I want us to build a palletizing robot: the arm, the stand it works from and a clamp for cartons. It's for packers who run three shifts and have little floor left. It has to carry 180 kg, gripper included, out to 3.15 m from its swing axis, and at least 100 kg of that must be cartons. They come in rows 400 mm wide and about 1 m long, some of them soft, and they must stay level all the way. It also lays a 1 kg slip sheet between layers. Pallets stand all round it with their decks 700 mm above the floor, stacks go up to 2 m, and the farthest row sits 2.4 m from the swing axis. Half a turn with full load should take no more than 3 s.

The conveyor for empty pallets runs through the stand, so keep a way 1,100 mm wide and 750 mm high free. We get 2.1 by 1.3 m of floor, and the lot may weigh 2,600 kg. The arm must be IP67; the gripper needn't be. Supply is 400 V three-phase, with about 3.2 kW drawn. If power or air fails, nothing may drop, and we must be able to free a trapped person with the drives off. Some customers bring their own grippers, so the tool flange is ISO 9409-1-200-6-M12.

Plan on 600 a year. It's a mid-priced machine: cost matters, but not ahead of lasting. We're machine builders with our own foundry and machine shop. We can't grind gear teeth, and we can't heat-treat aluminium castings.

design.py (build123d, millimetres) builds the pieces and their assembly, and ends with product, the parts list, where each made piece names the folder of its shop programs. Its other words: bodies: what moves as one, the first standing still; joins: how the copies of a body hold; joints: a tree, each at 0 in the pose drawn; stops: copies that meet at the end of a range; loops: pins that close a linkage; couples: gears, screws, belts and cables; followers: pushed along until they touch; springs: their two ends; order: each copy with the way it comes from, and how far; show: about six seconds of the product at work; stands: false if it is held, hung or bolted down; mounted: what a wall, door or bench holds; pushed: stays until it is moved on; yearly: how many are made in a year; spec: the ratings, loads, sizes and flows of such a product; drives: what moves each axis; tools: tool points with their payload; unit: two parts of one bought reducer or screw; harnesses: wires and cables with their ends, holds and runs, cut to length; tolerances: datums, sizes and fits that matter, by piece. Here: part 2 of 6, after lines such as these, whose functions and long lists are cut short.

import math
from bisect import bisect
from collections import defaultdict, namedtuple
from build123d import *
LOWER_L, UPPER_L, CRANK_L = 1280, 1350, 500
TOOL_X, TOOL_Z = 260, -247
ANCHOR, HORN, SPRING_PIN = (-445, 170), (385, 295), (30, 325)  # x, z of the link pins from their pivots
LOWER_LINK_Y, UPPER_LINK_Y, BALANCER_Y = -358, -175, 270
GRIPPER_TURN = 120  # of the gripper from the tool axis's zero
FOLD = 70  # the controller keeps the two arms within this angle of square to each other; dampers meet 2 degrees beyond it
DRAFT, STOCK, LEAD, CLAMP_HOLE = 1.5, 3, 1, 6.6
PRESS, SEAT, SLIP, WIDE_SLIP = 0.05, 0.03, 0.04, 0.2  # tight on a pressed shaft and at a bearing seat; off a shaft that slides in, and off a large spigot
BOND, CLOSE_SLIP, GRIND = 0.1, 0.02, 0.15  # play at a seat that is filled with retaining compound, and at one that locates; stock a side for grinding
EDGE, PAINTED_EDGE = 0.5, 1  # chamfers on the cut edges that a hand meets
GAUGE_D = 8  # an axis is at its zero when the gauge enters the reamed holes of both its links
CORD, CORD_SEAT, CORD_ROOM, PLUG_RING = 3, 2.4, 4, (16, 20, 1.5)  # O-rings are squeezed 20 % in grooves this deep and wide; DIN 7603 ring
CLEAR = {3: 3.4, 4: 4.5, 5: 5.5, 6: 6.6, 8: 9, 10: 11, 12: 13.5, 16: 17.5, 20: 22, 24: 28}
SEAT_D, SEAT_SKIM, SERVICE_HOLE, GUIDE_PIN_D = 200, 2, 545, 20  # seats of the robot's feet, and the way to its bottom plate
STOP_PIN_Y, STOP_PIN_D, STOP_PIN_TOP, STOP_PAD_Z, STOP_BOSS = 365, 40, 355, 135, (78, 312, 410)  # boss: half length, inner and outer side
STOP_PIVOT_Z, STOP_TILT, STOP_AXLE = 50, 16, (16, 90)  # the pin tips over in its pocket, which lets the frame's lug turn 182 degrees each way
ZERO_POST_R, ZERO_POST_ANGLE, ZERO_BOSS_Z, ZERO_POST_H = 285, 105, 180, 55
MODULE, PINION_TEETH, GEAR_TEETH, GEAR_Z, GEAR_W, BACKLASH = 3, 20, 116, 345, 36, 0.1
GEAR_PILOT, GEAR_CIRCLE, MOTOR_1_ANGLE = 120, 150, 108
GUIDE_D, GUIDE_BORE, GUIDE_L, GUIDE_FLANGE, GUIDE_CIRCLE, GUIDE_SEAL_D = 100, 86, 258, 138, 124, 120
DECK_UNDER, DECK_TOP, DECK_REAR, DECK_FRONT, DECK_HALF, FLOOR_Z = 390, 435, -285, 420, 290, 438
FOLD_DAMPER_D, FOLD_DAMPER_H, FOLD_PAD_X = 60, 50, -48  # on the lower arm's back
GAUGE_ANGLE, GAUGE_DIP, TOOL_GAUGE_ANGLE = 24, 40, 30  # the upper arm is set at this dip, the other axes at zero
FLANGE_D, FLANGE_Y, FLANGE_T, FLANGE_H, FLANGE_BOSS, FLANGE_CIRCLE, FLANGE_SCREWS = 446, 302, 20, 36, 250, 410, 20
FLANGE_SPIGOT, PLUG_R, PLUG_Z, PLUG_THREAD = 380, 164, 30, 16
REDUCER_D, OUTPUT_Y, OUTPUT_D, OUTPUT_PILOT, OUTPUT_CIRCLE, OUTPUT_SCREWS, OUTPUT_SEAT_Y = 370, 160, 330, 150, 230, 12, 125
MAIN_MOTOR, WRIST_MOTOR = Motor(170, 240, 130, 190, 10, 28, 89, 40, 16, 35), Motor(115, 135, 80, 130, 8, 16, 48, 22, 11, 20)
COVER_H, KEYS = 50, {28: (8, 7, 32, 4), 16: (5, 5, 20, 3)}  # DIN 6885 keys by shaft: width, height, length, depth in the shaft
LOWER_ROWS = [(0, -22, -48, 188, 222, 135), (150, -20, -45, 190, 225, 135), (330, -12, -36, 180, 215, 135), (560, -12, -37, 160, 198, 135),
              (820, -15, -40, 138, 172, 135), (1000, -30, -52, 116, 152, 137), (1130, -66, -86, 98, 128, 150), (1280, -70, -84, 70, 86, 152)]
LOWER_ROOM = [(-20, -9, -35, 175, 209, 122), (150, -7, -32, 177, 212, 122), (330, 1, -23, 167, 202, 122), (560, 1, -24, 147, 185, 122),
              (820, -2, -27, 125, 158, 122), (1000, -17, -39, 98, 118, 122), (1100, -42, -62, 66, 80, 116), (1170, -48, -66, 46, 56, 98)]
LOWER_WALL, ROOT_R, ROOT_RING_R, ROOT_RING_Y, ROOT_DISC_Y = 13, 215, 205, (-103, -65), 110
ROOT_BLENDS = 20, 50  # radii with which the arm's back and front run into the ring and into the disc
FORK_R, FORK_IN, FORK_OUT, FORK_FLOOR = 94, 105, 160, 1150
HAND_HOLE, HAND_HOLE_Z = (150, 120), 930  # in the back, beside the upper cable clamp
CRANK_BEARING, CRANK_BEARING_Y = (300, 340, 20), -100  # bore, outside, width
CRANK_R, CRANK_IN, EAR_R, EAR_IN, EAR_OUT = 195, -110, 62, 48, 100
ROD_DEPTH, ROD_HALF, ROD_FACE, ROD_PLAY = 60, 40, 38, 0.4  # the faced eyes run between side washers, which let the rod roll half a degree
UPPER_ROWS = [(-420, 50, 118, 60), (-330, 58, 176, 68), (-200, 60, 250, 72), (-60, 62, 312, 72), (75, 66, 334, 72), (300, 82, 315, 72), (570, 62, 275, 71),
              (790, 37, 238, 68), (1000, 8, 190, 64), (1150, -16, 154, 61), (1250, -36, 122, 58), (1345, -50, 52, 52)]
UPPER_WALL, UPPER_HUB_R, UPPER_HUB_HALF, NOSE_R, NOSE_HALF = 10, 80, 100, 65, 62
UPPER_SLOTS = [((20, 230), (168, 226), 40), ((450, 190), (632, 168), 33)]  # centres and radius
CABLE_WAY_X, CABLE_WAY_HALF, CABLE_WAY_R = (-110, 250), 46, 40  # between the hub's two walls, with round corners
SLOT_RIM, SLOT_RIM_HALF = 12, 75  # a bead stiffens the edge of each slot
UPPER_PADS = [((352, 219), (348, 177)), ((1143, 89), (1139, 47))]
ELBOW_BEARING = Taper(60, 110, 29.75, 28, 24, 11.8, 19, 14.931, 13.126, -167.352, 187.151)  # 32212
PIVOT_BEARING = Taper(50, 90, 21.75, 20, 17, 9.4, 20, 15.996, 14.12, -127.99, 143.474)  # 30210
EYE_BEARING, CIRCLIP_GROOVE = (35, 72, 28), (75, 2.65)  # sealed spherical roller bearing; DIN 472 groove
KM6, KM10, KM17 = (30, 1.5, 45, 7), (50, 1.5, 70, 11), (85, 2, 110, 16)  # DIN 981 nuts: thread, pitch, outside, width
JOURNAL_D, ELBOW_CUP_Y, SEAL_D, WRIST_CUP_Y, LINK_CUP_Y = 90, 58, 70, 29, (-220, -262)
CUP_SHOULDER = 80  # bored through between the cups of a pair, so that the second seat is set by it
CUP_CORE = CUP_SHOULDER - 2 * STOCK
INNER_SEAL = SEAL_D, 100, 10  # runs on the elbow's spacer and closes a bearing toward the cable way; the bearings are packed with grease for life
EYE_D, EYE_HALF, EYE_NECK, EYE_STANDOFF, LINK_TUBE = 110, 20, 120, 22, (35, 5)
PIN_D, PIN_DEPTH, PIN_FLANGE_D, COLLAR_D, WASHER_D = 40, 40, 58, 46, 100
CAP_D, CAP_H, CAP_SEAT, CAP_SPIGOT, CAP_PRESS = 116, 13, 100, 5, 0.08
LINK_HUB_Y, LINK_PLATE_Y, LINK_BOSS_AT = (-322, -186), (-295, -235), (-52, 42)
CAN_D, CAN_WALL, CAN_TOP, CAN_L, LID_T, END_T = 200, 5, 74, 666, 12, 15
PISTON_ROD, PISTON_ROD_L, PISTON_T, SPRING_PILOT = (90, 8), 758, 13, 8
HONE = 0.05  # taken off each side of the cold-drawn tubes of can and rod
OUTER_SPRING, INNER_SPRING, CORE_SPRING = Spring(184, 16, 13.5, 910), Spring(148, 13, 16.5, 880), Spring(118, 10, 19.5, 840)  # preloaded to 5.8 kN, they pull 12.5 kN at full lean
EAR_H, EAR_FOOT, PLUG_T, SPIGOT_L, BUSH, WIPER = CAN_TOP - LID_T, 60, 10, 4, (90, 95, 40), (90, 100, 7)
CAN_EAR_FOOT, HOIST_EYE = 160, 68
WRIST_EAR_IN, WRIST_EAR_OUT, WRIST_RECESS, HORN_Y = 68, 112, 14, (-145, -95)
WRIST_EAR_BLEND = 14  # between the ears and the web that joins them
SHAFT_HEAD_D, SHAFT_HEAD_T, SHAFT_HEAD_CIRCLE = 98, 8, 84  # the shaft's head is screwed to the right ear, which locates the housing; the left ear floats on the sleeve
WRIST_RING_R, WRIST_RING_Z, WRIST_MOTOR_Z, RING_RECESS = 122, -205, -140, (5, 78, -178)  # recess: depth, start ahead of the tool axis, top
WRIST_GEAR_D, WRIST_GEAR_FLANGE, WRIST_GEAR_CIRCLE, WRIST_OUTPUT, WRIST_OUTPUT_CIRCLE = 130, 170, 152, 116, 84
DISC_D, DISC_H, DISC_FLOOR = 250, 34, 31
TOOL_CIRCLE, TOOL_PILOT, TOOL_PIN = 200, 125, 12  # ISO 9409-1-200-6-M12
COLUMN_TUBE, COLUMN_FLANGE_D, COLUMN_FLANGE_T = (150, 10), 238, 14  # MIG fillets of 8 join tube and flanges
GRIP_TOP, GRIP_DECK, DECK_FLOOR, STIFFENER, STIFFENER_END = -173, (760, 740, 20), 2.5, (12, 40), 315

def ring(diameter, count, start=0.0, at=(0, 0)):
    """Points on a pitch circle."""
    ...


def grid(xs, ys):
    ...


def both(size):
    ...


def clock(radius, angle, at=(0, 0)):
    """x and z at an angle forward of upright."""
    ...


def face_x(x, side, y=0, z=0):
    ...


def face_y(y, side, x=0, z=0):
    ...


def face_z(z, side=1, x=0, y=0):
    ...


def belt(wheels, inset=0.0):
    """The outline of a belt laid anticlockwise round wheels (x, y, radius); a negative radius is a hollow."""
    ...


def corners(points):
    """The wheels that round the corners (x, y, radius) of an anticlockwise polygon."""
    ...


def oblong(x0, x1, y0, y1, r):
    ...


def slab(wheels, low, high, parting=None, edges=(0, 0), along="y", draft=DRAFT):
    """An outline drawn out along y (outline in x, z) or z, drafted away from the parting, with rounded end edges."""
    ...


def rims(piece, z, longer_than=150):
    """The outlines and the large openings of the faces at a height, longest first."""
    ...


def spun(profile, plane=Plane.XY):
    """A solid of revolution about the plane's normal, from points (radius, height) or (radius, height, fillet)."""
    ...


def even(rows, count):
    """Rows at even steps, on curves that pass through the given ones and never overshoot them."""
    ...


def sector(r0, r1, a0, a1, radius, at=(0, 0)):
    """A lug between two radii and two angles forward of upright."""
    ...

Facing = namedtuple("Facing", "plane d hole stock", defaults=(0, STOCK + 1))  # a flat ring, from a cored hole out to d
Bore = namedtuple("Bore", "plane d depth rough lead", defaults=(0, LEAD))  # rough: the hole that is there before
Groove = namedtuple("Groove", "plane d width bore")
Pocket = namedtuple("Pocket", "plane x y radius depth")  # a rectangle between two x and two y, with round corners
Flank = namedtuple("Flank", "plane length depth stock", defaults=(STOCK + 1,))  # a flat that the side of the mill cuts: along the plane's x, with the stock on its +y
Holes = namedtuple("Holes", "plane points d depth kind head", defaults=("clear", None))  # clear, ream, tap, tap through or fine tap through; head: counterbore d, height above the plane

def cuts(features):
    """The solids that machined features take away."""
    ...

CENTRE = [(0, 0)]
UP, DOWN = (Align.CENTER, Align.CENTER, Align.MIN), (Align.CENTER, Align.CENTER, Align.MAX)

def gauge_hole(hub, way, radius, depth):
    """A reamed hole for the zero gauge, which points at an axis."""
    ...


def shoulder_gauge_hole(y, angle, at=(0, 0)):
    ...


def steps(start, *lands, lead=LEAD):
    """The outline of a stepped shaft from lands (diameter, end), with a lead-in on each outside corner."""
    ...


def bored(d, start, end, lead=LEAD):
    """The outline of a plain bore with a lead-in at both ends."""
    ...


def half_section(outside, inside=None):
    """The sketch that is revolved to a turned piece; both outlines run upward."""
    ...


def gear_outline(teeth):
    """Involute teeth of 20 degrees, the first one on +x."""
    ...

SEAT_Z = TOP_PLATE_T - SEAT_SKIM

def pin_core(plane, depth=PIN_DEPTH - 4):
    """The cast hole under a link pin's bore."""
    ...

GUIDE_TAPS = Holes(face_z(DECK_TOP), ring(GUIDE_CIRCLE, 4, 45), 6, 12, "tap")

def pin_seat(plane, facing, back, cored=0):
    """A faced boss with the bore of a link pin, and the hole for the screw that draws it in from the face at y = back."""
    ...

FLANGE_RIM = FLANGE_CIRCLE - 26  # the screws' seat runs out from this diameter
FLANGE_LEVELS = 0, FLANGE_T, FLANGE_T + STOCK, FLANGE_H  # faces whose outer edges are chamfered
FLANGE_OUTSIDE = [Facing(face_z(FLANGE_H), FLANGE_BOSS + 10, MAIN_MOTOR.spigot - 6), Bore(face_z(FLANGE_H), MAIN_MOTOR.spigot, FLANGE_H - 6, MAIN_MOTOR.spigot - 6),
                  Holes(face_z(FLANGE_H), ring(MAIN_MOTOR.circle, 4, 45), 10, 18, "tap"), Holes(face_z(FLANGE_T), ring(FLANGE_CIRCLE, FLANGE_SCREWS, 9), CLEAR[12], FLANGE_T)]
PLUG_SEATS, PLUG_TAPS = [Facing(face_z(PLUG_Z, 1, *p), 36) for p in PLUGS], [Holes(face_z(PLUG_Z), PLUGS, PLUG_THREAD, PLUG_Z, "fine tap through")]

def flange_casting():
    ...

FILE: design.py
def flange_faced():
    with BuildPart() as flange:
        add(flange_casting())
        spigot, rim = (FLANGE_SPIGOT - CLOSE_SLIP) / 2, FLANGE_D / 2 + 1
        add(spun([(0, -8), (spigot - LEAD, -8), (spigot, LEAD - 8), (spigot, 0), (rim, 0), (rim, -20), (0, -20)]), mode=Mode.SUBTRACT)
        add(spun([(FLANGE_RIM / 2, FLANGE_T), (rim, FLANGE_T), (rim, FLANGE_H), (FLANGE_RIM / 2, FLANGE_H)]), mode=Mode.SUBTRACT)
        add(cuts(FLANGE_OUTSIDE + PLUG_SEATS + PLUG_TAPS), mode=Mode.SUBTRACT)
    return flange.part


def make_drive_flange():
    with BuildPart() as flange:
        add(flange_faced())
        chamfer([edge for z in FLANGE_LEVELS for edge in rims(flange.part, z)[0].edges()], PAINTED_EDGE)
    return flange.part


def motor_outline(side):
    """A square with its corners cut back to clear the flange screws."""
    a, b = side / 2, side / 5
    return corners([(x, y, side / 14) for x, y in ((a, -b), (a, b), (b, a), (-b, a), (-a, b), (-a, -b), (-b, -a), (b, -a))])


def cover_o_ring(motor):
    return motor.side - 44


def cover_face(motor):
    return [Facing(face_z(0, -1), motor.side + 20, motor.side - 60), Bore(face_z(0, -1), cover_o_ring(motor) + 2 * CORD, CORD_SEAT, motor.side - 50, 0)]


def cover_holes(motor):
    return Holes(face_z(COVER_H - 15), ring(motor.side - 28, 4), CLEAR[5], COVER_H - 15, head=(10, 15))


def cover_core(motor):
    """The room for the resolver"""
    return slab([(0, 0, motor.side / 2 - 24)], -40, COVER_H - 8, -2, (0, 8), "z", 3)


def cover_casting(motor):
    with BuildPart() as casting:
        add(slab(motor_outline(motor.side), -2, COVER_H, -2, (0, 6), "z"))
        add(cover_core(motor), mode=Mode.SUBTRACT)
    return casting.part


def make_motor_cover():
    with BuildPart() as cover:
        add(cover_casting(MAIN_MOTOR))
        add(cuts([*cover_face(MAIN_MOTOR), cover_holes(MAIN_MOTOR)]), mode=Mode.SUBTRACT)
    return cover.part


def make_wrist_motor_cover():
    with BuildPart() as cover:
        add(cover_casting(WRIST_MOTOR))
        add(cuts([*cover_face(WRIST_MOTOR), cover_holes(WRIST_MOTOR)]), mode=Mode.SUBTRACT)
    return cover.part


# ---- Lower arm
def lower_loft(rows, radius):
    sections = []
    for z, back, back_ridge, front, front_ridge, half in even(rows, 14):
        points = [(back, -half, radius), (front, -half, radius), (front_ridge, 0, 30), (front, half, radius), (back, half, radius), (back_ridge, 0, 30)]
        sections.append(Plane.XY.offset(z) * belt(corners(points)))
    return Solid.make_loft(sections)


def crank_relief(wall=0):
    """The dished side that lets the crank pass."""
    return spun([(0, -wall), (250, -wall), (370, 44 - wall), (370, 80), (0, 80)], Plane((0, ROOT_RING_Y[0] - STOCK, 0), (0, 0, -1), (0, -1, 0)))


def lower_skin():
    with BuildPart() as skin:
        add(lower_loft(LOWER_ROWS, 26))
        add(crank_relief(), mode=Mode.SUBTRACT)
        add(slab([(0, LOWER_L, FORK_R + 4)], -FORK_OUT - STOCK, FORK_OUT + STOCK, 0, (26, 26)))
        for z in FOLD_PAD_Z:
            add(slab(oblong(FOLD_PAD_X - STOCK, -10, z - FOLD_PAD / 2, z + FOLD_PAD / 2, 3), *both(FOLD_PAD / 2), 0))
    return skin.part


def lower_root():
    """The disc on the reducer, the ring round the crank's bearing and the two stop lugs."""
    return [slab([(0, 0, ROOT_R)], ROOT_DISC_Y, OUTPUT_Y + STOCK, ROOT_DISC_Y, (6, 14)), slab([(0, 0, ROOT_RING_R)], ROOT_RING_Y[0] - STOCK, ROOT_RING_Y[1], ROOT_RING_Y[1], (0, 6)),
            *(slab(sector(195, 272, *angles, 6), 120, 182, 120, (0, 4)) for angles in ((14, 34), (192, 212)))]


def lower_hollows():
    """The room inside, the open root, the fork's slot, the scoop that the folded upper arm needs, and the hand hole."""
    root = corners([(-300, -280, 60), (300, -280, 60), (300, 88, 60), (150, 88, 30), (30, 195, 60), (-300, 195, 60)])
    scoop = Plane((160, 0, 945), (0, 1, 0), (205, 0, 82)) * slab([(0, 80, 80), (80, 260, 12), (-80, 260, 12)], 0, 120, None, (10, 0), "z")
    pads = [slab([(*at, 14)], LOWER_POST_Y, LOWER_POST_SEAT) for at in LOWER_POSTS]
    return [lower_loft(LOWER_ROOM, 16).cut(crank_relief(LOWER_WALL + 1), *pads), slab(root, ROOT_RING_Y[1] - 1, ROOT_DISC_Y + 1, None, ROOT_BLENDS),
            slab(oblong(-200, 200, FORK_FLOOR, LOWER_L + 150, 30), -FORK_IN, FORK_IN, None, (20, 20)), scoop,
            face_x(0, -1, 0, HAND_HOLE_Z) * slab(oblong(*both(HAND_HOLE[0] / 2), *both(HAND_HOLE[1] / 2), 50), 0, 80, along="z")]


LOWER_POSTS, LOWER_POST_Y, LOWER_POST_SEAT = [(85, 300), (45, HAND_HOLE_Z)], 120, 133  # cable clamps on pads inside the left wall, screwed from outside
LOWER_POST_HOLES = Holes(face_y(LOWER_POST_SEAT, 1), [(x, -z) for x, z in LOWER_POSTS], CLEAR[6], LOWER_WALL + 1)
FOLD_REACH = round(CRANK_L * math.sin(math.radians(FOLD + 2)))
FOLD_PAD, FOLD_PAD_Z = FOLD_DAMPER_D + 8, (FOLD_REACH, LOWER_L - FOLD_REACH)  # where the drive rod's eyes come to the arm
FOLD_FLATS = [Flank(Plane((FOLD_PAD_X, side * FOLD_PAD / 2, z), (0, 0, -side), (0, side, 0)), FOLD_PAD + 2, FOLD_PAD / 2 + 1) for side in (1, -1) for z in FOLD_PAD_Z]
FOLD_TAPS = Holes(face_x(FOLD_PAD_X, -1), [(0, -z) for z in FOLD_PAD_Z], 10, 28, "tap through")
LOWER_CLAMPING = [*(Holes(face_y(side * 140, side, *p), CENTRE, CLAMP_HOLE, 20) for p in ((70, 620), (45, 960)) for side in (-1, 1)),
                  Holes(face_y(182, 1, *clock(250, 202)), CENTRE, CLAMP_HOLE, 63)]  # holes for the shop's clamps
LOWER_LEFT = [Facing(face_y(OUTPUT_Y, 1), REDUCER_D + 6, OUTPUT_PILOT - 6), Bore(face_y(OUTPUT_Y, 1), OUTPUT_PILOT, 40, OUTPUT_PILOT - 6),
              Holes(face_y(OUTPUT_Y, 1), ring(OUTPUT_CIRCLE, OUTPUT_SCREWS, 15), 16, OUTPUT_Y - OUTPUT_SEAT_Y + STOCK, "tap through"),
              Facing(face_y(FORK_OUT, 1, 0, LOWER_L), 176, JOURNAL_D - 6), Bore(face_y(FORK_OUT, 1, 0, LOWER_L), JOURNAL_D, FORK_OUT - FORK_IN + 2, JOURNAL_D - 6),
              *(Facing(face_y(LOWER_POST_SEAT, 1, *p), 24) for p in LOWER_POSTS), *FOLD_FLATS[:2]]
LOWER_RIGHT = [Facing(face_y(ROOT_RING_Y[0], -1), 2 * ROOT_RING_R + 10, 326), Bore(face_y(ROOT_RING_Y[0], -1), CRANK_BEARING[1] + BOND, CRANK_BEARING_Y + CRANK_BEARING[2] - ROOT_RING_Y[0], 326),
               Facing(face_y(OUTPUT_SEAT_Y, -1), OUTPUT_CIRCLE + 36, OUTPUT_PILOT - 6),
               Facing(face_y(-FORK_OUT, -1, 0, LOWER_L), 176, JOURNAL_D - 6), Bore(face_y(-FORK_OUT, -1, 0, LOWER_L), JOURNAL_D, FORK_OUT - FORK_IN + 2, JOURNAL_D - 6), *FOLD_FLATS[2:]]


def lower_cored_holes():
    hub = [(0, -110), (163, -110), (163, ROOT_DISC_Y - 5), (140, ROOT_DISC_Y - 5), (137, OUTPUT_SEAT_Y - STOCK), (OUTPUT_PILOT / 2 - STOCK, OUTPUT_SEAT_Y - STOCK), (OUTPUT_PILOT / 2 - STOCK, 170), (0, 170)]
    return [spun(hub, face_y(0, 1)), slab([(0, LOWER_L, JOURNAL_D / 2 - STOCK)], *both(FORK_OUT + 30))]


def lower_casting():
    with BuildPart() as casting:
        add(lower_skin())
        for hollow in lower_hollows():
            add(hollow, mode=Mode.SUBTRACT)
        for boss in lower_root():
            add(boss)
        add(lower_cored_holes(), mode=Mode.SUBTRACT)
    return casting.part


LOWER_JIG = [LOWER_POST_HOLES, FOLD_TAPS, shoulder_gauge_hole(168, GAUGE_ANGLE)]


def make_lower_arm():
    with BuildPart() as arm:
        add(lower_casting())
        for features in (LOWER_LEFT, LOWER_RIGHT, LOWER_CLAMPING + LOWER_JIG):
            add(cuts(features), mode=Mode.SUBTRACT)
    return arm.part


# ---- Crank and drive rod
def fork_side(side):
    """The faced and bored ear of a fork for the drive rod."""
    plane = face_y(side * EAR_OUT, side, -CRANK_L)
    return [Facing(plane, 76), Bore(plane, COLLAR_D, EAR_OUT - EAR_IN + 2)]


CRANK_PLATE = [(0, 0, CRANK_R), (-226, 84, -32), (-345, -5, 52), (-330, -40, 50)]
CRANK_EAR = [(-CRANK_L, 0, EAR_R + 2), (-385, -52, 38), (-345, -50, 34), (-350, 0, 50)]
CRANK_CLAMPING = [Holes(face_y(-OUTPUT_Y - STOCK, -1), [(-235, -60), (-215, 10)], CLAMP_HOLE, 54), Holes(face_y(-178, -1), [clock(240, 183.5), clock(240, -14.5)], CLAMP_HOLE, 58)]  # holes for the shop's clamps
CRANK_RIGHT = [Facing(face_y(-OUTPUT_Y, -1), REDUCER_D + 18, OUTPUT_PILOT - 6), Bore(face_y(-OUTPUT_Y, -1), OUTPUT_PILOT, 40, OUTPUT_PILOT - 6),
               Holes(face_y(-OUTPUT_Y, -1), ring(OUTPUT_CIRCLE, OUTPUT_SCREWS, 15), 16, OUTPUT_Y - OUTPUT_SEAT_Y + STOCK, "tap through"), *fork_side(-1)]
CRANK_HUB_END = CRANK_BEARING_Y + CRANK_BEARING[2]
CRANK_SEAT = CRANK_BEARING[0] - SLIP, CRANK_BEARING[2] + 2  # the two reducers set the crank sideways, so it floats in the bearing and its shoulder stands clear
CRANK_JIG = [shoulder_gauge_hole(-148, GAUGE_ANGLE - GAUGE_DIP)]
CRANK_LEFT = [Facing(face_y(CRANK_HUB_END, 1), 330, 270), Facing(face_y(-OUTPUT_SEAT_Y, 1), OUTPUT_CIRCLE + 36, OUTPUT_PILOT - 6), *fork_side(1)]


def crank_slot():
    return slab(corners([(-620, -120, 20), (-445, -120, 20), (-445, -57, 6), (-254, -20, 40), (-254, 170, 20), (-620, 170, 20)]), -EAR_IN, EAR_IN)


def crank_casting():
    with BuildPart() as casting:
        add(slab(CRANK_EAR, -EAR_OUT - STOCK, EAR_OUT + STOCK, -EAR_OUT - STOCK, (10, 10)))
        add(crank_slot(), mode=Mode.SUBTRACT)
        add(slab(CRANK_PLATE, -OUTPUT_Y - STOCK, CRANK_IN, CRANK_IN, (8, 0)))
        add(slab(corners([(-452, -54, 5), (-452, -96, 12), (-375, -152, 30), (-256, -152, 8), (-256, -108, 12), (-310, -54, 20)]), -56, 42, None, (4, 4), "z"))  # the step from plate to fork
        add(slab([(-408, -7, 17), (-295, -7, 19)], -170, -66, None, (0, 10)), mode=Mode.SUBTRACT)  # cored out
        add(spun([(0, -20), (159, -20), (157, CRANK_HUB_END - CRANK_IN + STOCK), (0, CRANK_HUB_END - CRANK_IN + STOCK)], face_y(CRANK_IN, 1)))
        for angles in ((-28, -1), (170, 197)):
            add(slab(sector(180, 272, *angles, 6), -160, -122, -122))
            add(slab(sector(202, 270, angles[0] + 0.3, angles[1] - 0.3, 6), -178, -158, -158, (4, 0)))
        add(spun([(0, -170), (OUTPUT_PILOT / 2 - STOCK, -170), (OUTPUT_PILOT / 2 - STOCK, -OUTPUT_SEAT_Y + STOCK), (135, -OUTPUT_SEAT_Y + STOCK), (137, -70), (0, -70)], face_y(0, 1)), mode=Mode.SUBTRACT)
    return casting.part


def make_crank():
    with BuildPart() as crank:
        add(crank_casting())
        r, shoulder = CRANK_SEAT[0] / 2, CRANK_HUB_END - CRANK_SEAT[1]
        add(spun([(r, shoulder), (r + 15, shoulder), (r + 15, CRANK_HUB_END), (r - LEAD, CRANK_HUB_END), (r, CRANK_HUB_END - LEAD)], face_y(0, 1)), mode=Mode.SUBTRACT)
        for features in (CRANK_CLAMPING + CRANK_JIG, CRANK_RIGHT, CRANK_LEFT):
            add(cuts(features), mode=Mode.SUBTRACT)
    return crank.part


def eye_seat(plane, half, rough):
    """The seat of a spherical roller bearing, between a shoulder and a circlip."""
    return [Bore(plane, EYE_BEARING[1] - SEAT, half + EYE_BEARING[2] / 2, rough), Bore(plane.offset(-half - EYE_BEARING[2] / 2), 64, half - EYE_BEARING[2] / 2 + 0.5, rough, 0),
            Groove(plane.offset(EYE_BEARING[2] / 2 - half), *CIRCLIP_GROOVE, EYE_BEARING[1])]


EYE_CORE = 58
ROD_CLAMPING = [Holes(face_y(-ROD_HALF, -1), grid([0], (140, 190, LOWER_L - 190, LOWER_L - 140)), 9, 2 * ROD_HALF)]  # holes for the shop's clamps
ROD_FACES = [[Facing(face_y(side * ROD_FACE, side, 0, z), WASHER_D + 6, EYE_CORE, ROD_HALF - ROD_FACE + 1) for z in (0, LOWER_L)] for side in (-1, 1)]
ROD_SEATS = [f for z in (0, LOWER_L) for f in eye_seat(face_y(ROD_FACE, 1, 0, z), ROD_FACE, EYE_CORE)[::2]]


def rod_cores():
    return [slab([(0, z, EYE_CORE / 2 + 1)], *both(ROD_HALF + 25), 0) for z in (0, LOWER_L)]


def rod_skin():
    waist = ROD_DEPTH / 2 + 120
    outline = [(0, 0, EYE_D / 2 + 1), (waist, 100, -120), (waist, LOWER_L - 100, -120), (0, LOWER_L, EYE_D / 2 + 1), (-waist, LOWER_L - 100, -120), (-waist, 100, -120)]
    with BuildPart() as skin:
        add(slab(outline, -ROD_HALF, ROD_HALF, 0, (8, 8), draft=3))
        flute = [(0, 115, 16), (0, LOWER_L - 115, 16)]
        add([slab(flute, -ROD_HALF - 1, -20, -ROD_HALF - 1, (0, 6), draft=8), slab(flute, 20, ROD_HALF + 1, ROD_HALF + 1, (6, 0), draft=8)], mode=Mode.SUBTRACT)
    return skin.part


def make_drive_rod():
    with BuildPart() as rod:
        add(rod_skin())
        add(rod_cores(), mode=Mode.SUBTRACT)
        for features in (*ROD_FACES, ROD_CLAMPING + ROD_SEATS):
            add(cuts(features), mode=Mode.SUBTRACT)
    return rod.part


# ---- Upper arm
def upper_loft(rows, wall=0):
    sections = []
    for x, low, high, half in even(rows, 14):
        low, high, half, r = low + wall, high - wall, half - wall, 22 - wall
        points = [(-half, low + 3, r), (0, low, 100), (half, low + 3, r), (half, high - 5, r), (0, high, 100), (-half, high - 5, r)]
        sections.append(Plane.YZ.offset(x) * belt(corners(points)))
    return Solid.make_loft(sections)


UPPER_HUB = [(0, 0, UPPER_HUB_R + 2), (165, 10, -60), (285, 104, 28), (-20, 112, 46), (-150, 96, 28), (-130, 24, -45)]  # behind the elbow link the hub blends into the tail
UPPER_TAIL = [(-CRANK_L, 0, EAR_R + 2), (-345, 118, 68)]


def upper_skin():
    with BuildPart() as skin:
        add(upper_loft(UPPER_ROWS))
        add(slab(UPPER_HUB, 3 - UPPER_HUB_HALF, UPPER_HUB_HALF - 3, 0, (10, 10)))
        add(slab([(0, 0, 69)], -UPPER_HUB_HALF - STOCK, UPPER_HUB_HALF + STOCK, 0))
        add(slab(UPPER_TAIL, -EAR_OUT - STOCK, EAR_OUT + STOCK, 0, (16, 16)))
        add(slab([(UPPER_L, 0, NOSE_R + 1)], -NOSE_HALF - STOCK, NOSE_HALF + STOCK, 0, (8, 8)))
        for (a, b), half in zip(UPPER_PADS, PAD_HALF):
            add(slab([(*a, 18), (*b, 18)], -half, half, 0, (2, 2)))
        for a, b, r in UPPER_SLOTS:
            add(slab([(*a, r + SLOT_RIM), (*b, r + SLOT_RIM)], *both(SLOT_RIM_HALF), 0, (2, 2)))
    return skin.part


def upper_hollows():
    """The room inside, the cable way through the hub, the tail's slot, the hand holes and the cored bores."""
    tail = slab([(-398, 94, 28), (-345, 118, 50)], -84, 84, None, (12, 12))
    return [upper_loft([(-325, 62, 174, 68), *UPPER_ROWS[2:-1], (1290, -40, 94, 55)], UPPER_WALL).fuse(tail),
            slab(oblong(*CABLE_WAY_X, *both(CABLE_WAY_HALF), CABLE_WAY_R), -120, 130, along="z"),
            slab(corners([(-620, -120, 20), (-280, -120, 20), (-280, 32, 20), (-488, 70, 5), (-488, 130, 10), (-620, 130, 10)]), -EAR_IN, EAR_IN),
            *(slab([(*a, r), (*b, r)], -80, 80) for a, b, r in UPPER_SLOTS), slab(CABLE_EXIT, 20, 80),
            slab([(0, 0, 48)], -110, 110), slab([(UPPER_L, 0, CUP_CORE / 2)], -70, 70)]


CABLE_EXIT = [(900, 118, 32), (1060, 88, 32)]  # in the left wall
PAD_HALF = (76, 66)
UPPER_POSTS = face_y(61.6, -1, *UPPER_PADS[0][1]), face_y(PAD_HALF[1], 1, *UPPER_PADS[1][0])  # cable clamps
UPPER_JIG = [Holes(face_y(side * half, side, *p), CENTRE, 6 if side > 0 else 12, 16, "tap through") for pad, half in zip(UPPER_PADS, PAD_HALF) for p in pad for side in (-1, 1)]


def upper_side(side):
    hub, nose = face_y(side * UPPER_HUB_HALF, side), face_y(side * NOSE_HALF, side, UPPER_L)
    return [Facing(hub, 142, 96), Bore(hub, ELBOW_BEARING.outer - SEAT, UPPER_HUB_HALF - ELBOW_CUP_Y, 96), Bore(face_y(side * ELBOW_CUP_Y, side), INNER_SEAL[1], INNER_SEAL[2] + 3, 96, 0),
            Facing(nose, 134, CUP_CORE), Bore(nose, PIVOT_BEARING.outer - SEAT, NOSE_HALF - WRIST_CUP_Y, CUP_CORE),
            *[Bore(nose, CUP_SHOULDER, NOSE_HALF + WRIST_CUP_Y + 1, CUP_CORE, 0)] * (side > 0), *fork_side(side)]


def upper_casting():
    with BuildPart() as casting:
        add(upper_skin())
        room, *openings = upper_hollows()
        add(room, mode=Mode.SUBTRACT)
        add(openings, mode=Mode.SUBTRACT)
    return casting.part


def make_upper_arm():
    with BuildPart() as arm:
        add(upper_casting())
        add(cuts(UPPER_JIG + upper_side(-1) + upper_side(1)), mode=Mode.SUBTRACT)
    return arm.part


# ---- Elbow link and link eyes
LINK_OUTLINE = [(0, 20, 52), (*HORN, 44), (130, 570, -300), (-225, 195, 82), (*ANCHOR, 40)]
LINK_HOLLOW = [(-215, 110, 20), (-90, 80, 30), (80, 80, 30), (160, 150, 20), (140, 238, 20), (-215, 245, 20)]  # between the front's pockets; the overhung pins bend the two arms, which stay full
LINK_PARTING, LINK_CAP_FLOOR = sum(LINK_PLATE_Y) / 2, LINK_HUB_Y[0] + CAP_SPIGOT + 0.5
LINK_ANCHOR_BACK, LINK_HORN_BACK = LINK_PLATE_Y[1] + 1, LINK_PLATE_Y[0] + 6  # seats of the link pins' screws
LINK_CLAMPING = [Holes(face_y(LINK_PLATE_Y[0], -1), [(-340, 182), (-262, 135), (-265, 228), (198, 180), (270, 250)], CLAMP_HOLE, 60)]  # holes for the shop's clamps
LINK_OUTSIDE = [Facing(face_y(LINK_HUB_Y[0], -1), CAP_D + 10, CUP_CORE), Bore(face_y(LINK_HUB_Y[0], -1), CAP_SEAT, LINK_CAP_FLOOR - LINK_HUB_Y[0], CUP_CORE),
                Bore(face_y(LINK_CAP_FLOOR, -1), PIVOT_BEARING.outer - SEAT, LINK_CUP_Y[1] - LINK_CAP_FLOOR, CUP_CORE, 0.5),
                *pin_seat(face_y(LOWER_LINK_Y + EYE_STANDOFF, -1, *ANCHOR), 96, LINK_ANCHOR_BACK, PIN_D - 8), Facing(face_y(LINK_HORN_BACK, -1, *HORN), 36)]
LINK_INSIDE = [Facing(face_y(LINK_HUB_Y[1], 1), CAP_D + 10, CUP_CORE), Bore(face_y(LINK_HUB_Y[1], 1), PIVOT_BEARING.outer - SEAT, LINK_HUB_Y[1] - LINK_CUP_Y[0], CUP_CORE),
               Bore(face_y(LINK_HUB_Y[1], 1), CUP_SHOULDER, LINK_HUB_Y[1] - LINK_CUP_Y[1] + 1, CUP_CORE, 0),
               *pin_seat(face_y(UPPER_LINK_Y - EYE_STANDOFF, 1, *HORN), 104, LINK_HORN_BACK, PIN_D - 8), Facing(face_y(LINK_ANCHOR_BACK, 1, *ANCHOR), 36)]

def link_skin():
    near, far = LINK_PLATE_Y
    with BuildPart() as skin:
        add(slab(LINK_OUTLINE, near, far, LINK_PARTING, (8, 8), draft=2))
        add(slab(corners(LINK_HOLLOW), far - 26, far + 1, far + 1, (6, 0), draft=4), mode=Mode.SUBTRACT)  # the hollow back
        add(slab([(0, 0, CAP_D / 2 + 2)], LINK_HUB_Y[0] - STOCK, LINK_HUB_Y[1] + STOCK, LINK_PARTING))
        add(slab([(*LINK_BOSS_AT, 16)], near - 12, LINK_PARTING, LINK_PARTING, (4, 0)))
        add(slab([(*ANCHOR, 45)], LOWER_LINK_Y + EYE_STANDOFF - STOCK, far + 3, LINK_PARTING, (0, 6)))
        add(slab([(*HORN, 47)], near - 6, UPPER_LINK_Y - EYE_STANDOFF + STOCK, LINK_PARTING, (6, 0)))
        for pocket in ([(-405, 180, 10), (-240, 100, 10), (-245, 255, 10)], [(190, 135, 10), (345, 290, 10), (170, 250, 10)]):
            add(slab(corners(pocket), near - 1, near + 20, near - 1, (0, 5), draft=8), mode=Mode.SUBTRACT)
        add(slab([(*HORN, 30)], near - 7, near + 4, near - 7, (0, 4), draft=8), mode=Mode.SUBTRACT)
        window = [(-65, 200, 20), (15, 196, 27)]
        add([slab(window, near - 1, LINK_PARTING, near - 1, draft=3), slab(window, LINK_PARTING, far + 1, far + 1, draft=3)], mode=Mode.SUBTRACT)
        add([pin_core(face_y(LOWER_LINK_Y + EYE_STANDOFF, -1, *ANCHOR), 64), pin_core(face_y(UPPER_LINK_Y - EYE_STANDOFF, 1, *HORN), 60)], mode=Mode.SUBTRACT)
    return skin.part


def make_elbow_link():
    with BuildPart() as link:
        add(link_skin())
        add(slab([(0, 0, CUP_CORE / 2)], LINK_HUB_Y[0] - 10, LINK_HUB_Y[1] + 10), mode=Mode.SUBTRACT)
        for features in (LINK_CLAMPING, LINK_OUTSIDE, LINK_INSIDE):
            add(cuts(features), mode=Mode.SUBTRACT)
    return link.part


LINK_EYE_SEAT = eye_seat(face_z(EYE_HALF), EYE_HALF, EYE_CORE)


def link_eye_skin():
    spigot = LINK_TUBE[0] / 2 - LINK_TUBE[1] - 0.5
    with BuildPart() as skin:
        add(slab([(0, 0, EYE_D / 2)], -EYE_HALF, EYE_HALF, 0, (4, 4), "z", 3))
        add(spun([(0, 44), (19, 44), (19, EYE_NECK - 0.3), (spigot, EYE_NECK), (spigot - 1, EYE_NECK + 15), (0, EYE_NECK + 16)], Plane((0, 0, 0), (0, 0, 1), (1, 0, 0))))
    return skin.part


def make_link_eye():
    with BuildPart() as eye:
        add(link_eye_skin())
        add(cuts(LINK_EYE_SEAT), mode=Mode.SUBTRACT)
    return eye.part


# ---- Tilt housing
HORN_OUTLINE = [(*HORN, 54), (205, 30, 32), (195, -115, 34), (355, -110, 34)]
WRIST_SIDE = [(0, 0, 61), (185, -128, 32), (300, -128, 32), (300, -85, 24), (150, 70, -62)]
TILT_CLAMPING = [Holes(face_y(HORN_Y[0], -1), [(330, 185), (330, -50)], CLAMP_HOLE, 52), *(Holes(face_y(side * (WRIST_EAR_OUT + STOCK), side, 100, -46), CENTRE, CLAMP_HOLE, depth) for side, depth in ((-1, 49), (1, 22))),
                 Holes(face_z(-110), grid([128], both(48)), CLAMP_HOLE, 35), Holes(face_z(WRIST_MOTOR_Z + 12), [(TOOL_X + 106, 0)], 9, 80)]  # holes for the shop's clamps
TILT_BELOW = [Facing(face_z(WRIST_RING_Z, -1, TOOL_X), WRIST_GEAR_FLANGE + 20, WRIST_GEAR_FLANGE - 4), Bore(face_z(WRIST_RING_Z, -1, TOOL_X), WRIST_GEAR_FLANGE + 2, 15, WRIST_GEAR_D - 6),
              Bore(face_z(WRIST_RING_Z + 15, -1, TOOL_X), WRIST_GEAR_D, 24, WRIST_GEAR_D - 6), Holes(face_z(WRIST_RING_Z + 15, -1, TOOL_X), ring(WRIST_GEAR_CIRCLE, 8, 22.5), 8, 18, "tap")]
TILT_ABOVE = [Facing(face_z(WRIST_MOTOR_Z, 1, TOOL_X), 156, WRIST_MOTOR.spigot - 6), Bore(face_z(WRIST_MOTOR_Z, 1, TOOL_X), WRIST_MOTOR.spigot, 30, WRIST_MOTOR.spigot - 6),
              Holes(face_z(WRIST_MOTOR_Z, 1, TOOL_X), ring(WRIST_MOTOR.circle, 4, 45), 8, 16, "tap")]
MAST_SCREWS, WRIST_POST = [(375, 90), (385, 170)], (230, -95)
MAST_TAPS = Holes(face_y(HORN_Y[1], 1), [(x, -z) for x, z in MAST_SCREWS], 8, 17, "tap")
WRIST_POST_TAP = Holes(face_y(WRIST_EAR_OUT + STOCK, 1, *WRIST_POST), CENTRE, 6, 12, "tap")
SHAFT_HEAD_TAPS = Holes(face_y(WRIST_RECESS - WRIST_EAR_OUT, -1), ring(SHAFT_HEAD_CIRCLE, 6), 6, 19, "tap")
TILT_JIG = [MAST_TAPS, WRIST_POST_TAP, gauge_hole((TOOL_X, 0, WRIST_RING_Z + 15), ring(2, 1, TOOL_GAUGE_ANGLE)[0], WRIST_RING_R, 12)]


def tilt_side(side):
    ear = face_y(side * WRIST_EAR_OUT, side)
    seats = [Facing(ear, CAP_D + 10, SEAL_D - 6), Bore(ear, CAP_SEAT, WRIST_RECESS, SEAL_D - 6), Bore(ear.offset(-WRIST_RECESS), SEAL_D, WRIST_EAR_OUT - WRIST_RECESS - WRIST_EAR_IN + 2, SEAL_D - 6)]
    return seats + ([*pin_seat(face_y(UPPER_LINK_Y + EYE_STANDOFF, -1, *HORN), 96, HORN_Y[1]), SHAFT_HEAD_TAPS] if side < 0 else [])


def ring_recess():
    """The ring's front is set back round the zero gauge's hole."""
    r, (start, top) = WRIST_RING_R - RING_RECESS[0], RING_RECESS[1:]
    band = spun([(r, WRIST_RING_Z - 10), (r + 20, WRIST_RING_Z - 10), (r + 20, top + 5), (r, top)], face_z(0, 1, TOOL_X))
    return band & slab(corners([(TOOL_X + start - 10, -130, 2), (TOOL_X + 200, -130, 2), (TOOL_X + 200, 130, 2), (TOOL_X + start - 10, 130, 2), (TOOL_X + start + 20, 0, 2)]), WRIST_RING_Z - 20, 0, along="z")


def tilt_casting():
    out = WRIST_EAR_OUT + STOCK
    with BuildPart() as casting:
        add(slab(WRIST_SIDE, -out, out, 0, (6, 6)))
        gap = corners([(-100, -170, 16), (116, -170, 16), (116, -120, 3), (165, -120, 10), (185, -150, 16), (400, -150, 16), (400, 200, 16), (-100, 200, 16)])
        add(slab(gap, *both(WRIST_EAR_IN), None, (WRIST_EAR_BLEND, WRIST_EAR_BLEND)), mode=Mode.SUBTRACT)
        add(slab([(88, -38, 28), (168, -96, 28), (232, -92, 30)], 50, 96, None, (0, 8)), mode=Mode.SUBTRACT)  # the left ear's hollow inside; the right ear takes the side loads and the horn, and is full
        add(slab(HORN_OUTLINE, *HORN_Y, HORN_Y[1], (12, 5)))
        add(slab([(*HORN, 44)], UPPER_LINK_Y + EYE_STANDOFF - STOCK, HORN_Y[0] + 20, HORN_Y[0] + 20))
        add(spun([(0, WRIST_RING_Z - STOCK), (WRIST_RING_R, WRIST_RING_Z - STOCK), (WRIST_RING_R, WRIST_MOTOR_Z + 12, 12), (0, WRIST_MOTOR_Z + 12)], face_z(0, 1, TOOL_X)))
        add(slab(corners([(198, -112, 18), (345, -95, 18), (372, 205, 18), (308, 218, 18), (203, 20, 40)]), HORN_Y[0] - 1, HORN_Y[0] + 16, HORN_Y[0] - 1, (0, 6), draft=15), mode=Mode.SUBTRACT)
        add(ring_recess(), mode=Mode.SUBTRACT)
        split(bisect_by=face_y(out, -1))  # the ring ends flush with the left ear
        flange, gear, spigot = (d / 2 - STOCK for d in (WRIST_GEAR_FLANGE + 2, WRIST_GEAR_D, WRIST_MOTOR.spigot))
        well = [(0, -220), (flange, -220), (flange, -193), (gear, -193), (gear, -166), (spigot, -166), (spigot, WRIST_MOTOR_Z + STOCK), (77, WRIST_MOTOR_Z + STOCK), (79, -156, 5), (94, -156, 5), (94, 60), (0, 60)]
        add(pin_core(face_y(UPPER_LINK_Y + EYE_STANDOFF, -1, *HORN)), mode=Mode.SUBTRACT)
        add(spun(well, face_z(0, 1, TOOL_X)), mode=Mode.SUBTRACT)
        add(slab([(0, 0, SEAL_D / 2 - STOCK)], -out - 1, out + 1), mode=Mode.SUBTRACT)
    return casting.part


def make_tilt_housing():
    with BuildPart() as housing:
        add(tilt_casting())
        for features in (TILT_CLAMPING + TILT_JIG, TILT_BELOW, TILT_ABOVE, tilt_side(-1), tilt_side(1)):
            add(cuts(features), mode=Mode.SUBTRACT)
    return housing.part


# ---- Turned pieces. An outline is the outside and the bore, each as points (radius, z) running upward.
Thread = namedtuple("Thread", "d pitch start end")  # from the free end to the run-out


def turned(outside, inside=None, holes=()):
    with BuildPart() as piece:
        revolve(half_section(outside, inside), Axis.Z)
        if holes:
            add(cuts(holes), mode=Mode.SUBTRACT)
    return piece.part


def threaded_end(nut, face, length):
    """The lands of a relief that ends under a lock nut's face, and of the thread beyond it."""
    return (nut[0] - 1.5 * nut[1], face), (nut[0], face + length)


def seal_nose(outline, rise):
    """The outline with an ISO 6194 lead-in of 22 degrees at its start, which opens a seal's lip."""
    (_, start), (r, _), *rest = outline
    return [(r - rise, start), (r, start + 2.5 * rise), *rest]


def end_for_end(outline):
    return [(r, outline[0][1] + outline[-1][1] - z) for r, z in reversed(outline)]


def eye_pin(z):
    """The lands that carry an eye's bearing, its support washer and its nut, from a face at z."""
    return (COLLAR_D, z + 8), (EYE_BEARING[0], z + EYE_NUT - 3), *threaded_end(KM6, z + EYE_NUT, 9)


EYE_NUT = 49
LINK_PIN = steps(-PIN_DEPTH, (PIN_D + SEAT, 0), (PIN_FLANGE_D, 5), *eye_pin(0)), None
LINK_PIN_TAP = Holes(face_z(-PIN_DEPTH, -1), CENTRE, 12, 29, "tap")
LINK_PIN_THREADS = [Thread(*KM6[:2], EYE_NUT + 9, EYE_NUT)]
SUPPORT_WASHER = steps(0, (COLLAR_D, 8), (WASHER_D, 13)), bored(EYE_BEARING[0] + 0.1, 0, 13, 0.5)
ROD_NUT, ROD_STACK = EAR_OUT + 2, EAR_IN - 2
SIDE_WASHER = steps(EYE_BEARING[2] / 2, (COLLAR_D, ROD_FACE + ROD_PLAY), (WASHER_D, ROD_STACK)), bored(EYE_BEARING[0] + 0.1, EYE_BEARING[2] / 2, ROD_STACK, 0.5)
ROD_PIN = steps(-EAR_OUT - 8, (64, -EAR_OUT), (COLLAR_D + PRESS, -ROD_STACK), (EYE_BEARING[0], ROD_NUT - 3), *threaded_end(KM6, ROD_NUT, 9)), None
ROD_PIN_THREADS = [Thread(*KM6[:2], ROD_NUT + 9, ROD_NUT)]
ROD_SLEEVE = steps(ROD_STACK, (COLLAR_D - SLIP, ROD_NUT)), bored(EYE_BEARING[0] + 0.1, ROD_STACK, ROD_NUT, 0.5)


def make_link_pin():
    return turned(*LINK_PIN, [LINK_PIN_TAP])


def make_support_washer():
    return turned(*SUPPORT_WASHER)


def make_side_washer():
    return turned(*SIDE_WASHER)


def make_rod_pin():
    return turned(*ROD_PIN)


def make_rod_sleeve():
    return turned(*ROD_SLEEVE)


JOURNAL_IN, JOURNAL_THREAD_END, TIE_ROD, TIE_ROD_L, TIE_ROD_TAP = ELBOW_CUP_Y - 16, FORK_OUT + 18, 20, 405, 42
LINK_NUT = PIVOT_BEARING.width - LINK_CUP_Y[1]
JOURNAL_OUT = LINK_NUT + 13
JOURNAL_SEAT = ELBOW_BEARING.bore - CLOSE_SLIP  # the load stands still on the elbow's cones, so the journals slide into them
JOURNAL_LANDS = (JOURNAL_SEAT, ELBOW_CUP_Y + ELBOW_BEARING.width), (JOURNAL_D - CLOSE_SLIP, FORK_OUT - 5), *threaded_end(KM17, FORK_OUT - 1, 19)
LEFT_JOURNAL = seal_nose(steps(JOURNAL_IN, *JOURNAL_LANDS, (SEAL_D, BALANCER_Y - EYE_STANDOFF), *eye_pin(BALANCER_Y - EYE_STANDOFF)), 2), None
RIGHT_JOURNAL = (seal_nose(steps(JOURNAL_IN, *JOURNAL_LANDS, (SEAL_D, -LINK_CUP_Y[0] - PIVOT_BEARING.width), (PIVOT_BEARING.bore + SEAT, LINK_NUT - 3), *threaded_end(KM10, LINK_NUT, 13)), 2),
                 bored(CLEAR[TIE_ROD], JOURNAL_IN, JOURNAL_OUT))
RING_NUT_THREAD = Thread(*KM17[:2], JOURNAL_THREAD_END, FORK_OUT - 1)
LEFT_JOURNAL_THREADS = [RING_NUT_THREAD, Thread(*KM6[:2], BALANCER_Y - EYE_STANDOFF + EYE_NUT + 9, BALANCER_Y - EYE_STANDOFF + EYE_NUT)]
RIGHT_JOURNAL_THREADS = [RING_NUT_THREAD, Thread(*KM10[:2], JOURNAL_OUT, LINK_NUT)]
LEFT_JOURNAL_TAP = Holes(face_z(JOURNAL_IN, -1), CENTRE, TIE_ROD, TIE_ROD_TAP, "tap")


def make_left_journal():
    return turned(*LEFT_JOURNAL, [LEFT_JOURNAL_TAP])


def make_right_journal():
    return turned(*RIGHT_JOURNAL)


WRIST_HEAD, WRIST_CONE = WRIST_EAR_OUT - WRIST_RECESS, WRIST_CUP_Y + PIVOT_BEARING.width
WRIST_NUT = WRIST_HEAD + 5
WRIST_SHAFT = steps(-WRIST_HEAD - SHAFT_HEAD_T, (SHAFT_HEAD_D, -WRIST_HEAD), (SEAL_D - CLOSE_SLIP, -WRIST_CONE), (PIVOT_BEARING.bore - CLOSE_SLIP, WRIST_NUT - 3), *threaded_end(KM10, WRIST_NUT, 13)), None  # the load stands still on these cones, so they slide on
SHAFT_HEAD_HOLES = Holes(face_z(-WRIST_HEAD - SHAFT_HEAD_T, -1), SHAFT_HEAD_TAPS.points, CLEAR[6], SHAFT_HEAD_T)
WRIST_SHAFT_THREADS = [Thread(*KM10[:2], WRIST_NUT + 13, WRIST_NUT)]
WRIST_SLEEVE = seal_nose(steps(WRIST_CONE, (SEAL_D - CLOSE_SLIP, WRIST_NUT)), 1), bored(PIVOT_BEARING.bore, WRIST_CONE, WRIST_NUT, 0.5)
BEARING_CAP = (steps(-CAP_SPIGOT, (CAP_SEAT + CAP_PRESS, 0), (CAP_D, CAP_H))[:-2] + [(CAP_D / 2, CAP_H - 4), (CAP_D / 2 - 4, CAP_H)],
               [(CAP_SEAT / 2 - 2, -CAP_SPIGOT), (CAP_SEAT / 2 - 2, CAP_H - 4), (0, CAP_H - 4), (0, CAP_H)])
PRY_NOTCH = Pocket(face_z(0, -1), both(9), (CAP_SEAT / 2 + 1, CAP_D / 2 + 12), 5, 4)  # takes a screwdriver, to lever the cap out


def make_wrist_shaft():
    return turned(*WRIST_SHAFT, [SHAFT_HEAD_HOLES])


def make_wrist_sleeve():
    return turned(*WRIST_SLEEVE)


def make_bearing_cap():
    return turned(*BEARING_CAP, [PRY_NOTCH])


def cone_spacer(cups_apart):
    """Its collar keeps it in the middle of the housing until the shaft comes."""
    length = cups_apart + 2 * CONE_FRONT
    return steps(0, (58, length / 2 - 8), (CUP_SHOULDER - 1, length / 2 + 8), (58, length), lead=0.5), bored(PIVOT_BEARING.bore + 0.5, 0, length, 0.5)


# Each pair of taper bearings is gauged in its housing, and its spacer is ground to give 0.03 of preload; the nut is then pulled tight on a solid stack
CONE_FRONT = PIVOT_BEARING.width - PIVOT_BEARING.cone_w
WRIST_SPACER, LINK_SPACER = cone_spacer(2 * WRIST_CUP_Y), cone_spacer(LINK_CUP_Y[0] - LINK_CUP_Y[1])
# The tie rod, at 300 N m, clamps the elbow's cones and spacer between the journals' shoulders and makes one shaft of them; the ring nuts only centre that in the fork.
# The inner seals carry the spacer until the journals' noses enter it
ELBOW_SPACER_L = 2 * (ELBOW_CUP_Y + ELBOW_BEARING.width - ELBOW_BEARING.cone_w)
ELBOW_SPACER = seal_nose(end_for_end(seal_nose(steps(0, (SEAL_D, ELBOW_SPACER_L)), 1)), 1), bored(ELBOW_BEARING.bore + WIDE_SLIP, 0, ELBOW_SPACER_L, 0.5)


def make_wrist_spacer():
    return turned(*WRIST_SPACER)


def make_link_spacer():
    return turned(*LINK_SPACER)


def make_elbow_spacer():
    return turned(*ELBOW_SPACER)


STOP_PIN_ENDS = -20, STOP_PIN_TOP - STOP_PIVOT_Z
STOP_PIN_EYE = Holes(face_y(STOP_PIN_D / 2, 1), CENTRE, STOP_AXLE[0] + 0.5, STOP_PIN_D)
STOP_AXLE_OUTLINE, STOP_AXLE_TAP = (steps(-STOP_AXLE[1], (STOP_AXLE[0] + PRESS, 0)), None), Holes(face_z(0), CENTRE, 8, 16, "tap")  # the thread takes a puller
GUIDE_PIN = [(d / 2, z) for d, z in ((GUIDE_PIN_D - 2, -SEAT_Z), (GUIDE_PIN_D + SEAT, 1 - SEAT_Z), (GUIDE_PIN_D + SEAT, -2), (GUIDE_PIN_D - 0.1, 0), (GUIDE_PIN_D - 0.1, 12), (GUIDE_PIN_D - 6, 22))], None
ZERO_POST = steps(-22, (GUIDE_PIN_D + SEAT, 0), (38, ZERO_POST_H - 15), (2 * GAUGE_D, ZERO_POST_H)), None
GUIDE_FLANGE_T = 11
GUIDE_TUBE = seal_nose(steps(GUIDE_FLANGE_T - GUIDE_L, (GUIDE_D - SLIP, 0), (GUIDE_FLANGE, GUIDE_FLANGE_T)), 3), bored(GUIDE_BORE, GUIDE_FLANGE_T - GUIDE_L, GUIDE_FLANGE_T, 4)
GUIDE_HOLES = Holes(face_z(GUIDE_FLANGE_T), GUIDE_TAPS.points, CLEAR[6], GUIDE_FLANGE_T)
DRIVER_TAPS = Holes(face_z(GUIDE_FLANGE_T), grid([-60], both(9)), 6, GUIDE_FLANGE_T, "tap through")


def make_stop_axle():
    return turned(*STOP_AXLE_OUTLINE, [STOP_AXLE_TAP])


def make_stop_pin():
    return turned([(STOP_PIN_D / 2, z) for z in STOP_PIN_ENDS], None, [STOP_PIN_EYE])


def make_guide_pin():
    return turned(*GUIDE_PIN)


def make_zero_post():
    return turned(*ZERO_POST)


def make_guide_tube():
    return turned(*GUIDE_TUBE, [GUIDE_HOLES, DRIVER_TAPS])


GEAR_WEB, GEAR_RIM, PINION_HUB, PINION_L = 15, 300, 44, DECK_TOP - MAIN_MOTOR.shoulder - GEAR_Z
GEAR_BLANK = steps(0, (MODULE * (GEAR_TEETH + 2), GEAR_W), lead=0), [*bored(GEAR_PILOT, 0, GEAR_WEB), (GEAR_RIM / 2 - 5, GEAR_WEB), (GEAR_RIM / 2, GEAR_W)]
GEAR_HOLES = Holes(face_z(GEAR_WEB), ring(GEAR_CIRCLE, 6), CLEAR[8], GEAR_WEB)
PINION_BLANK = steps(0, (MODULE * (PINION_TEETH + 2), GEAR_W), (PINION_HUB, PINION_L), lead=0), bored(MAIN_MOTOR.shaft, 0, PINION_L, 0.5)


def keyway(shaft, start, end):
    """The groove in a hub for the shaft's DIN 6885 key, on +x."""
    width, height, _, sunk = KEYS[shaft]
    return Solid.make_box(shaft / 2 - sunk + height + 0.3, width, end - start, Plane((0, -width / 2, start)))


def make_centre_gear():
    with BuildPart() as gear:
        extrude(gear_outline(GEAR_TEETH), GEAR_W, dir=(0, 0, 1))
        revolve(half_section(GEAR_BLANK[1]), Axis.Z, mode=Mode.SUBTRACT)
        add(cuts([GEAR_HOLES]), mode=Mode.SUBTRACT)
    return gear.part


def make_pinion():
    with BuildPart() as pinion:
        extrude(gear_outline(PINION_TEETH), GEAR_W, dir=(0, 0, 1))
        Cylinder(PINION_HUB / 2, PINION_L, align=UP)
        revolve(half_section(PINION_BLANK[1]), Axis.Z, mode=Mode.SUBTRACT)
        add(keyway(MAIN_MOTOR.shaft, 0, PINION_L), mode=Mode.SUBTRACT)
    return pinion.part


DISC_PILOT, DISC_RECESS, DISC_SEAT = 50, 8, 19  # the screws' heads lie behind the standard's recess
TOOL_DISC = (steps(0, (DISC_D, DISC_H), lead=2),
             [(TOOL_PILOT / 2 + LEAD, 0), (TOOL_PILOT / 2, LEAD), (TOOL_PILOT / 2, DISC_RECESS), (52, DISC_RECESS), (52, DISC_SEAT), *bored(DISC_PILOT, DISC_SEAT, DISC_FLOOR), (87, DISC_FLOOR), (87, DISC_H)])
TOOL_SCREWS = ring(TOOL_CIRCLE, 6, 30)
DISC_HOLES = [Holes(face_z(DISC_SEAT, -1), ring(WRIST_OUTPUT_CIRCLE, 8), CLEAR[10], DISC_FLOOR - DISC_SEAT),
              Holes(face_z(0, -1), TOOL_SCREWS, 12, 21, "tap"), Holes(face_z(0, -1), ring(TOOL_CIRCLE, 1), TOOL_PIN, 15, "ream")]
DISC_GAUGE_HOLE = gauge_hole((0, 0, DISC_H / 2), ring(2, 1, TOOL_GAUGE_ANGLE - GRIPPER_TURN)[0], DISC_D / 2, 12)
COLUMN_L = -GRIP_TOP - 2 * COLUMN_FLANGE_T
COLUMN_FLANGE = (steps(-6, (TOOL_PILOT - SLIP, 0), (COLUMN_FLANGE_D, COLUMN_FLANGE_T), (COLUMN_TUBE[0] - 2 * COLUMN_TUBE[1] - 0.6, COLUMN_FLANGE_T + SPIGOT_L)),
                 bored(112, -6, COLUMN_FLANGE_T + SPIGOT_L))
COLUMN_HOLES = [Holes(face_z(COLUMN_FLANGE_T), TOOL_SCREWS, CLEAR[12], COLUMN_FLANGE_T), Holes(face_z(COLUMN_FLANGE_T), ring(TOOL_CIRCLE, 1), TOOL_PIN + 0.1, COLUMN_FLANGE_T)]


def make_tool_disc():
    return turned(*TOOL_DISC, [*DISC_HOLES, DISC_GAUGE_HOLE])


def make_column_flange():
    return turned(*COLUMN_FLANGE, COLUMN_HOLES)


# ---- Tubes and the balancer
def round_tube(d, wall, length):
    with BuildPart() as tube:
        with BuildSketch():
            Circle(d / 2)
            Circle(d / 2 - wall, mode=Mode.SUBTRACT)
        extrude(amount=length)
    return tube.part


def make_column_tube():
    return round_tube(*COLUMN_TUBE, COLUMN_L)


def weld_vent(centres):
    """It lets the hot air out of a link as the second eye is welded in; the tube is then waxed through it."""
    return Holes(face_y(-LINK_TUBE[0] / 2, -1, 0, centres - 2 * EYE_NECK - 25), CENTRE, 4, LINK_TUBE[1] + 1)


def link_tube(centres):
    """Both eyes are bored after welding, in one fixture, within 0.1 of these centres."""
    with BuildPart() as tube:
        add(round_tube(*LINK_TUBE, centres - 2 * EYE_NECK))
        add(cuts([weld_vent(centres)]), mode=Mode.SUBTRACT)
    return tube.part


def make_lower_link_tube():
    return link_tube(LOWER_L)


def make_upper_link_tube():
    return link_tube(UPPER_L)


def make_balancer_can():
    return round_tube(CAN_D, CAN_WALL - HONE, CAN_L)


def make_piston_rod():
    return round_tube(PISTON_ROD[0] - 2 * HONE, PISTON_ROD[1] - HONE, PISTON_ROD_L)


CAN_SPIGOT, ROD_SPIGOT = CAN_D - 2 * CAN_WALL - 0.6, PISTON_ROD[0] - 2 * PISTON_ROD[1] - 0.6
CAN_LID = steps(-SPIGOT_L, (CAN_SPIGOT, 0), (CAN_D, LID_T), lead=2), None
JACK_TAPS = Holes(face_z(LID_T), ring(152, 2, 45), PLUG_THREAD, LID_T + SPIGOT_L, "fine tap through")  # two screws in place of the breathers hold the piston down while the balancer goes on or off its pins
PILOTS = [spring.outer - 2 * spring.wire - 2 for spring in (OUTER_SPRING, INNER_SPRING, CORE_SPRING)]
BUSH_TOP = WIPER[2] - END_T + 1 + BUSH[2]
END_SEATS, PISTON_SEATS = (SPIGOT_L, SPIGOT_L + SPRING_PILOT, BUSH_TOP + 3), (0, -SPRING_PILOT, -2 * SPRING_PILOT)  # of the three springs, from the outer one inward
END_TOP, PISTON_UNDER = END_SEATS[2] + SPRING_PILOT, PISTON_SEATS[2] - SPRING_PILOT
CAN_END = (steps(-END_T, (CAN_D, 0), (CAN_SPIGOT, SPIGOT_L), *zip(PILOTS, (*END_SEATS[1:], END_TOP))),
           [*bored(WIPER[1], -END_T, 0)[:2], (WIPER[1] / 2, WIPER[2] - END_T), *bored(BUSH[1], WIPER[2] - END_T, BUSH_TOP)[:2], (BUSH[1] / 2, BUSH_TOP), *bored(BUSH[0] + 1, BUSH_TOP, END_TOP, 0.5)])
PISTON = steps(PISTON_UNDER - 10, (ROD_SPIGOT, PISTON_UNDER), *zip(PILOTS[::-1], PISTON_SEATS[::-1]), (CAN_SPIGOT - 0.4, PISTON_T)), bored(25, PISTON_UNDER - 10, PISTON_T)
PISTON_GROOVE = CAN_D - 2 * CAN_WALL - 3.2, 4.5, 8.5  # root and flanks, for an ISO 10766 guide strip 4 x 1.55
PISTON_VENTS = Holes(face_z(PISTON_T), ring(135, 6), 10, PISTON_T + SPRING_PILOT)
ROD_PLUG = steps(0, (PISTON_ROD[0], PLUG_T), (ROD_SPIGOT, PLUG_T + 10)), None
EAR_SEAT = eye_seat(face_z(EYE_HALF), EYE_HALF, EYE_CORE)
HOIST_HOLE = Holes(face_z(EYE_HALF, 1, -HOIST_EYE), CENTRE, 16, 2 * EYE_HALF)


def make_can_lid():
    return turned(*CAN_LID, [JACK_TAPS])


def make_can_end():
    return turned(*CAN_END)


def make_piston():
    root, low, high = PISTON_GROOVE
    with BuildPart() as piston:
        add(turned(*PISTON, [PISTON_VENTS]))
        add(spun([(root / 2, low), (CAN_D / 2, low), (CAN_D / 2, high), (root / 2, high)]), mode=Mode.SUBTRACT)
    return piston.part


def make_rod_plug():
    return turned(*ROD_PLUG)


def ear_blank():
    with BuildPart() as blank:
        with BuildSketch() as outline:
            Circle(EYE_D / 2)
            Rectangle(EAR_H, EAR_FOOT, align=(Align.MIN, Align.CENTER))
            fillet([v for v in outline.vertices() if 0 < v.X < EAR_H - 1 and abs(v.Y) > 1], 8)
            Circle(EYE_CORE / 2, mode=Mode.SUBTRACT)
        extrude(amount=EYE_HALF, both=True)
    return blank.part
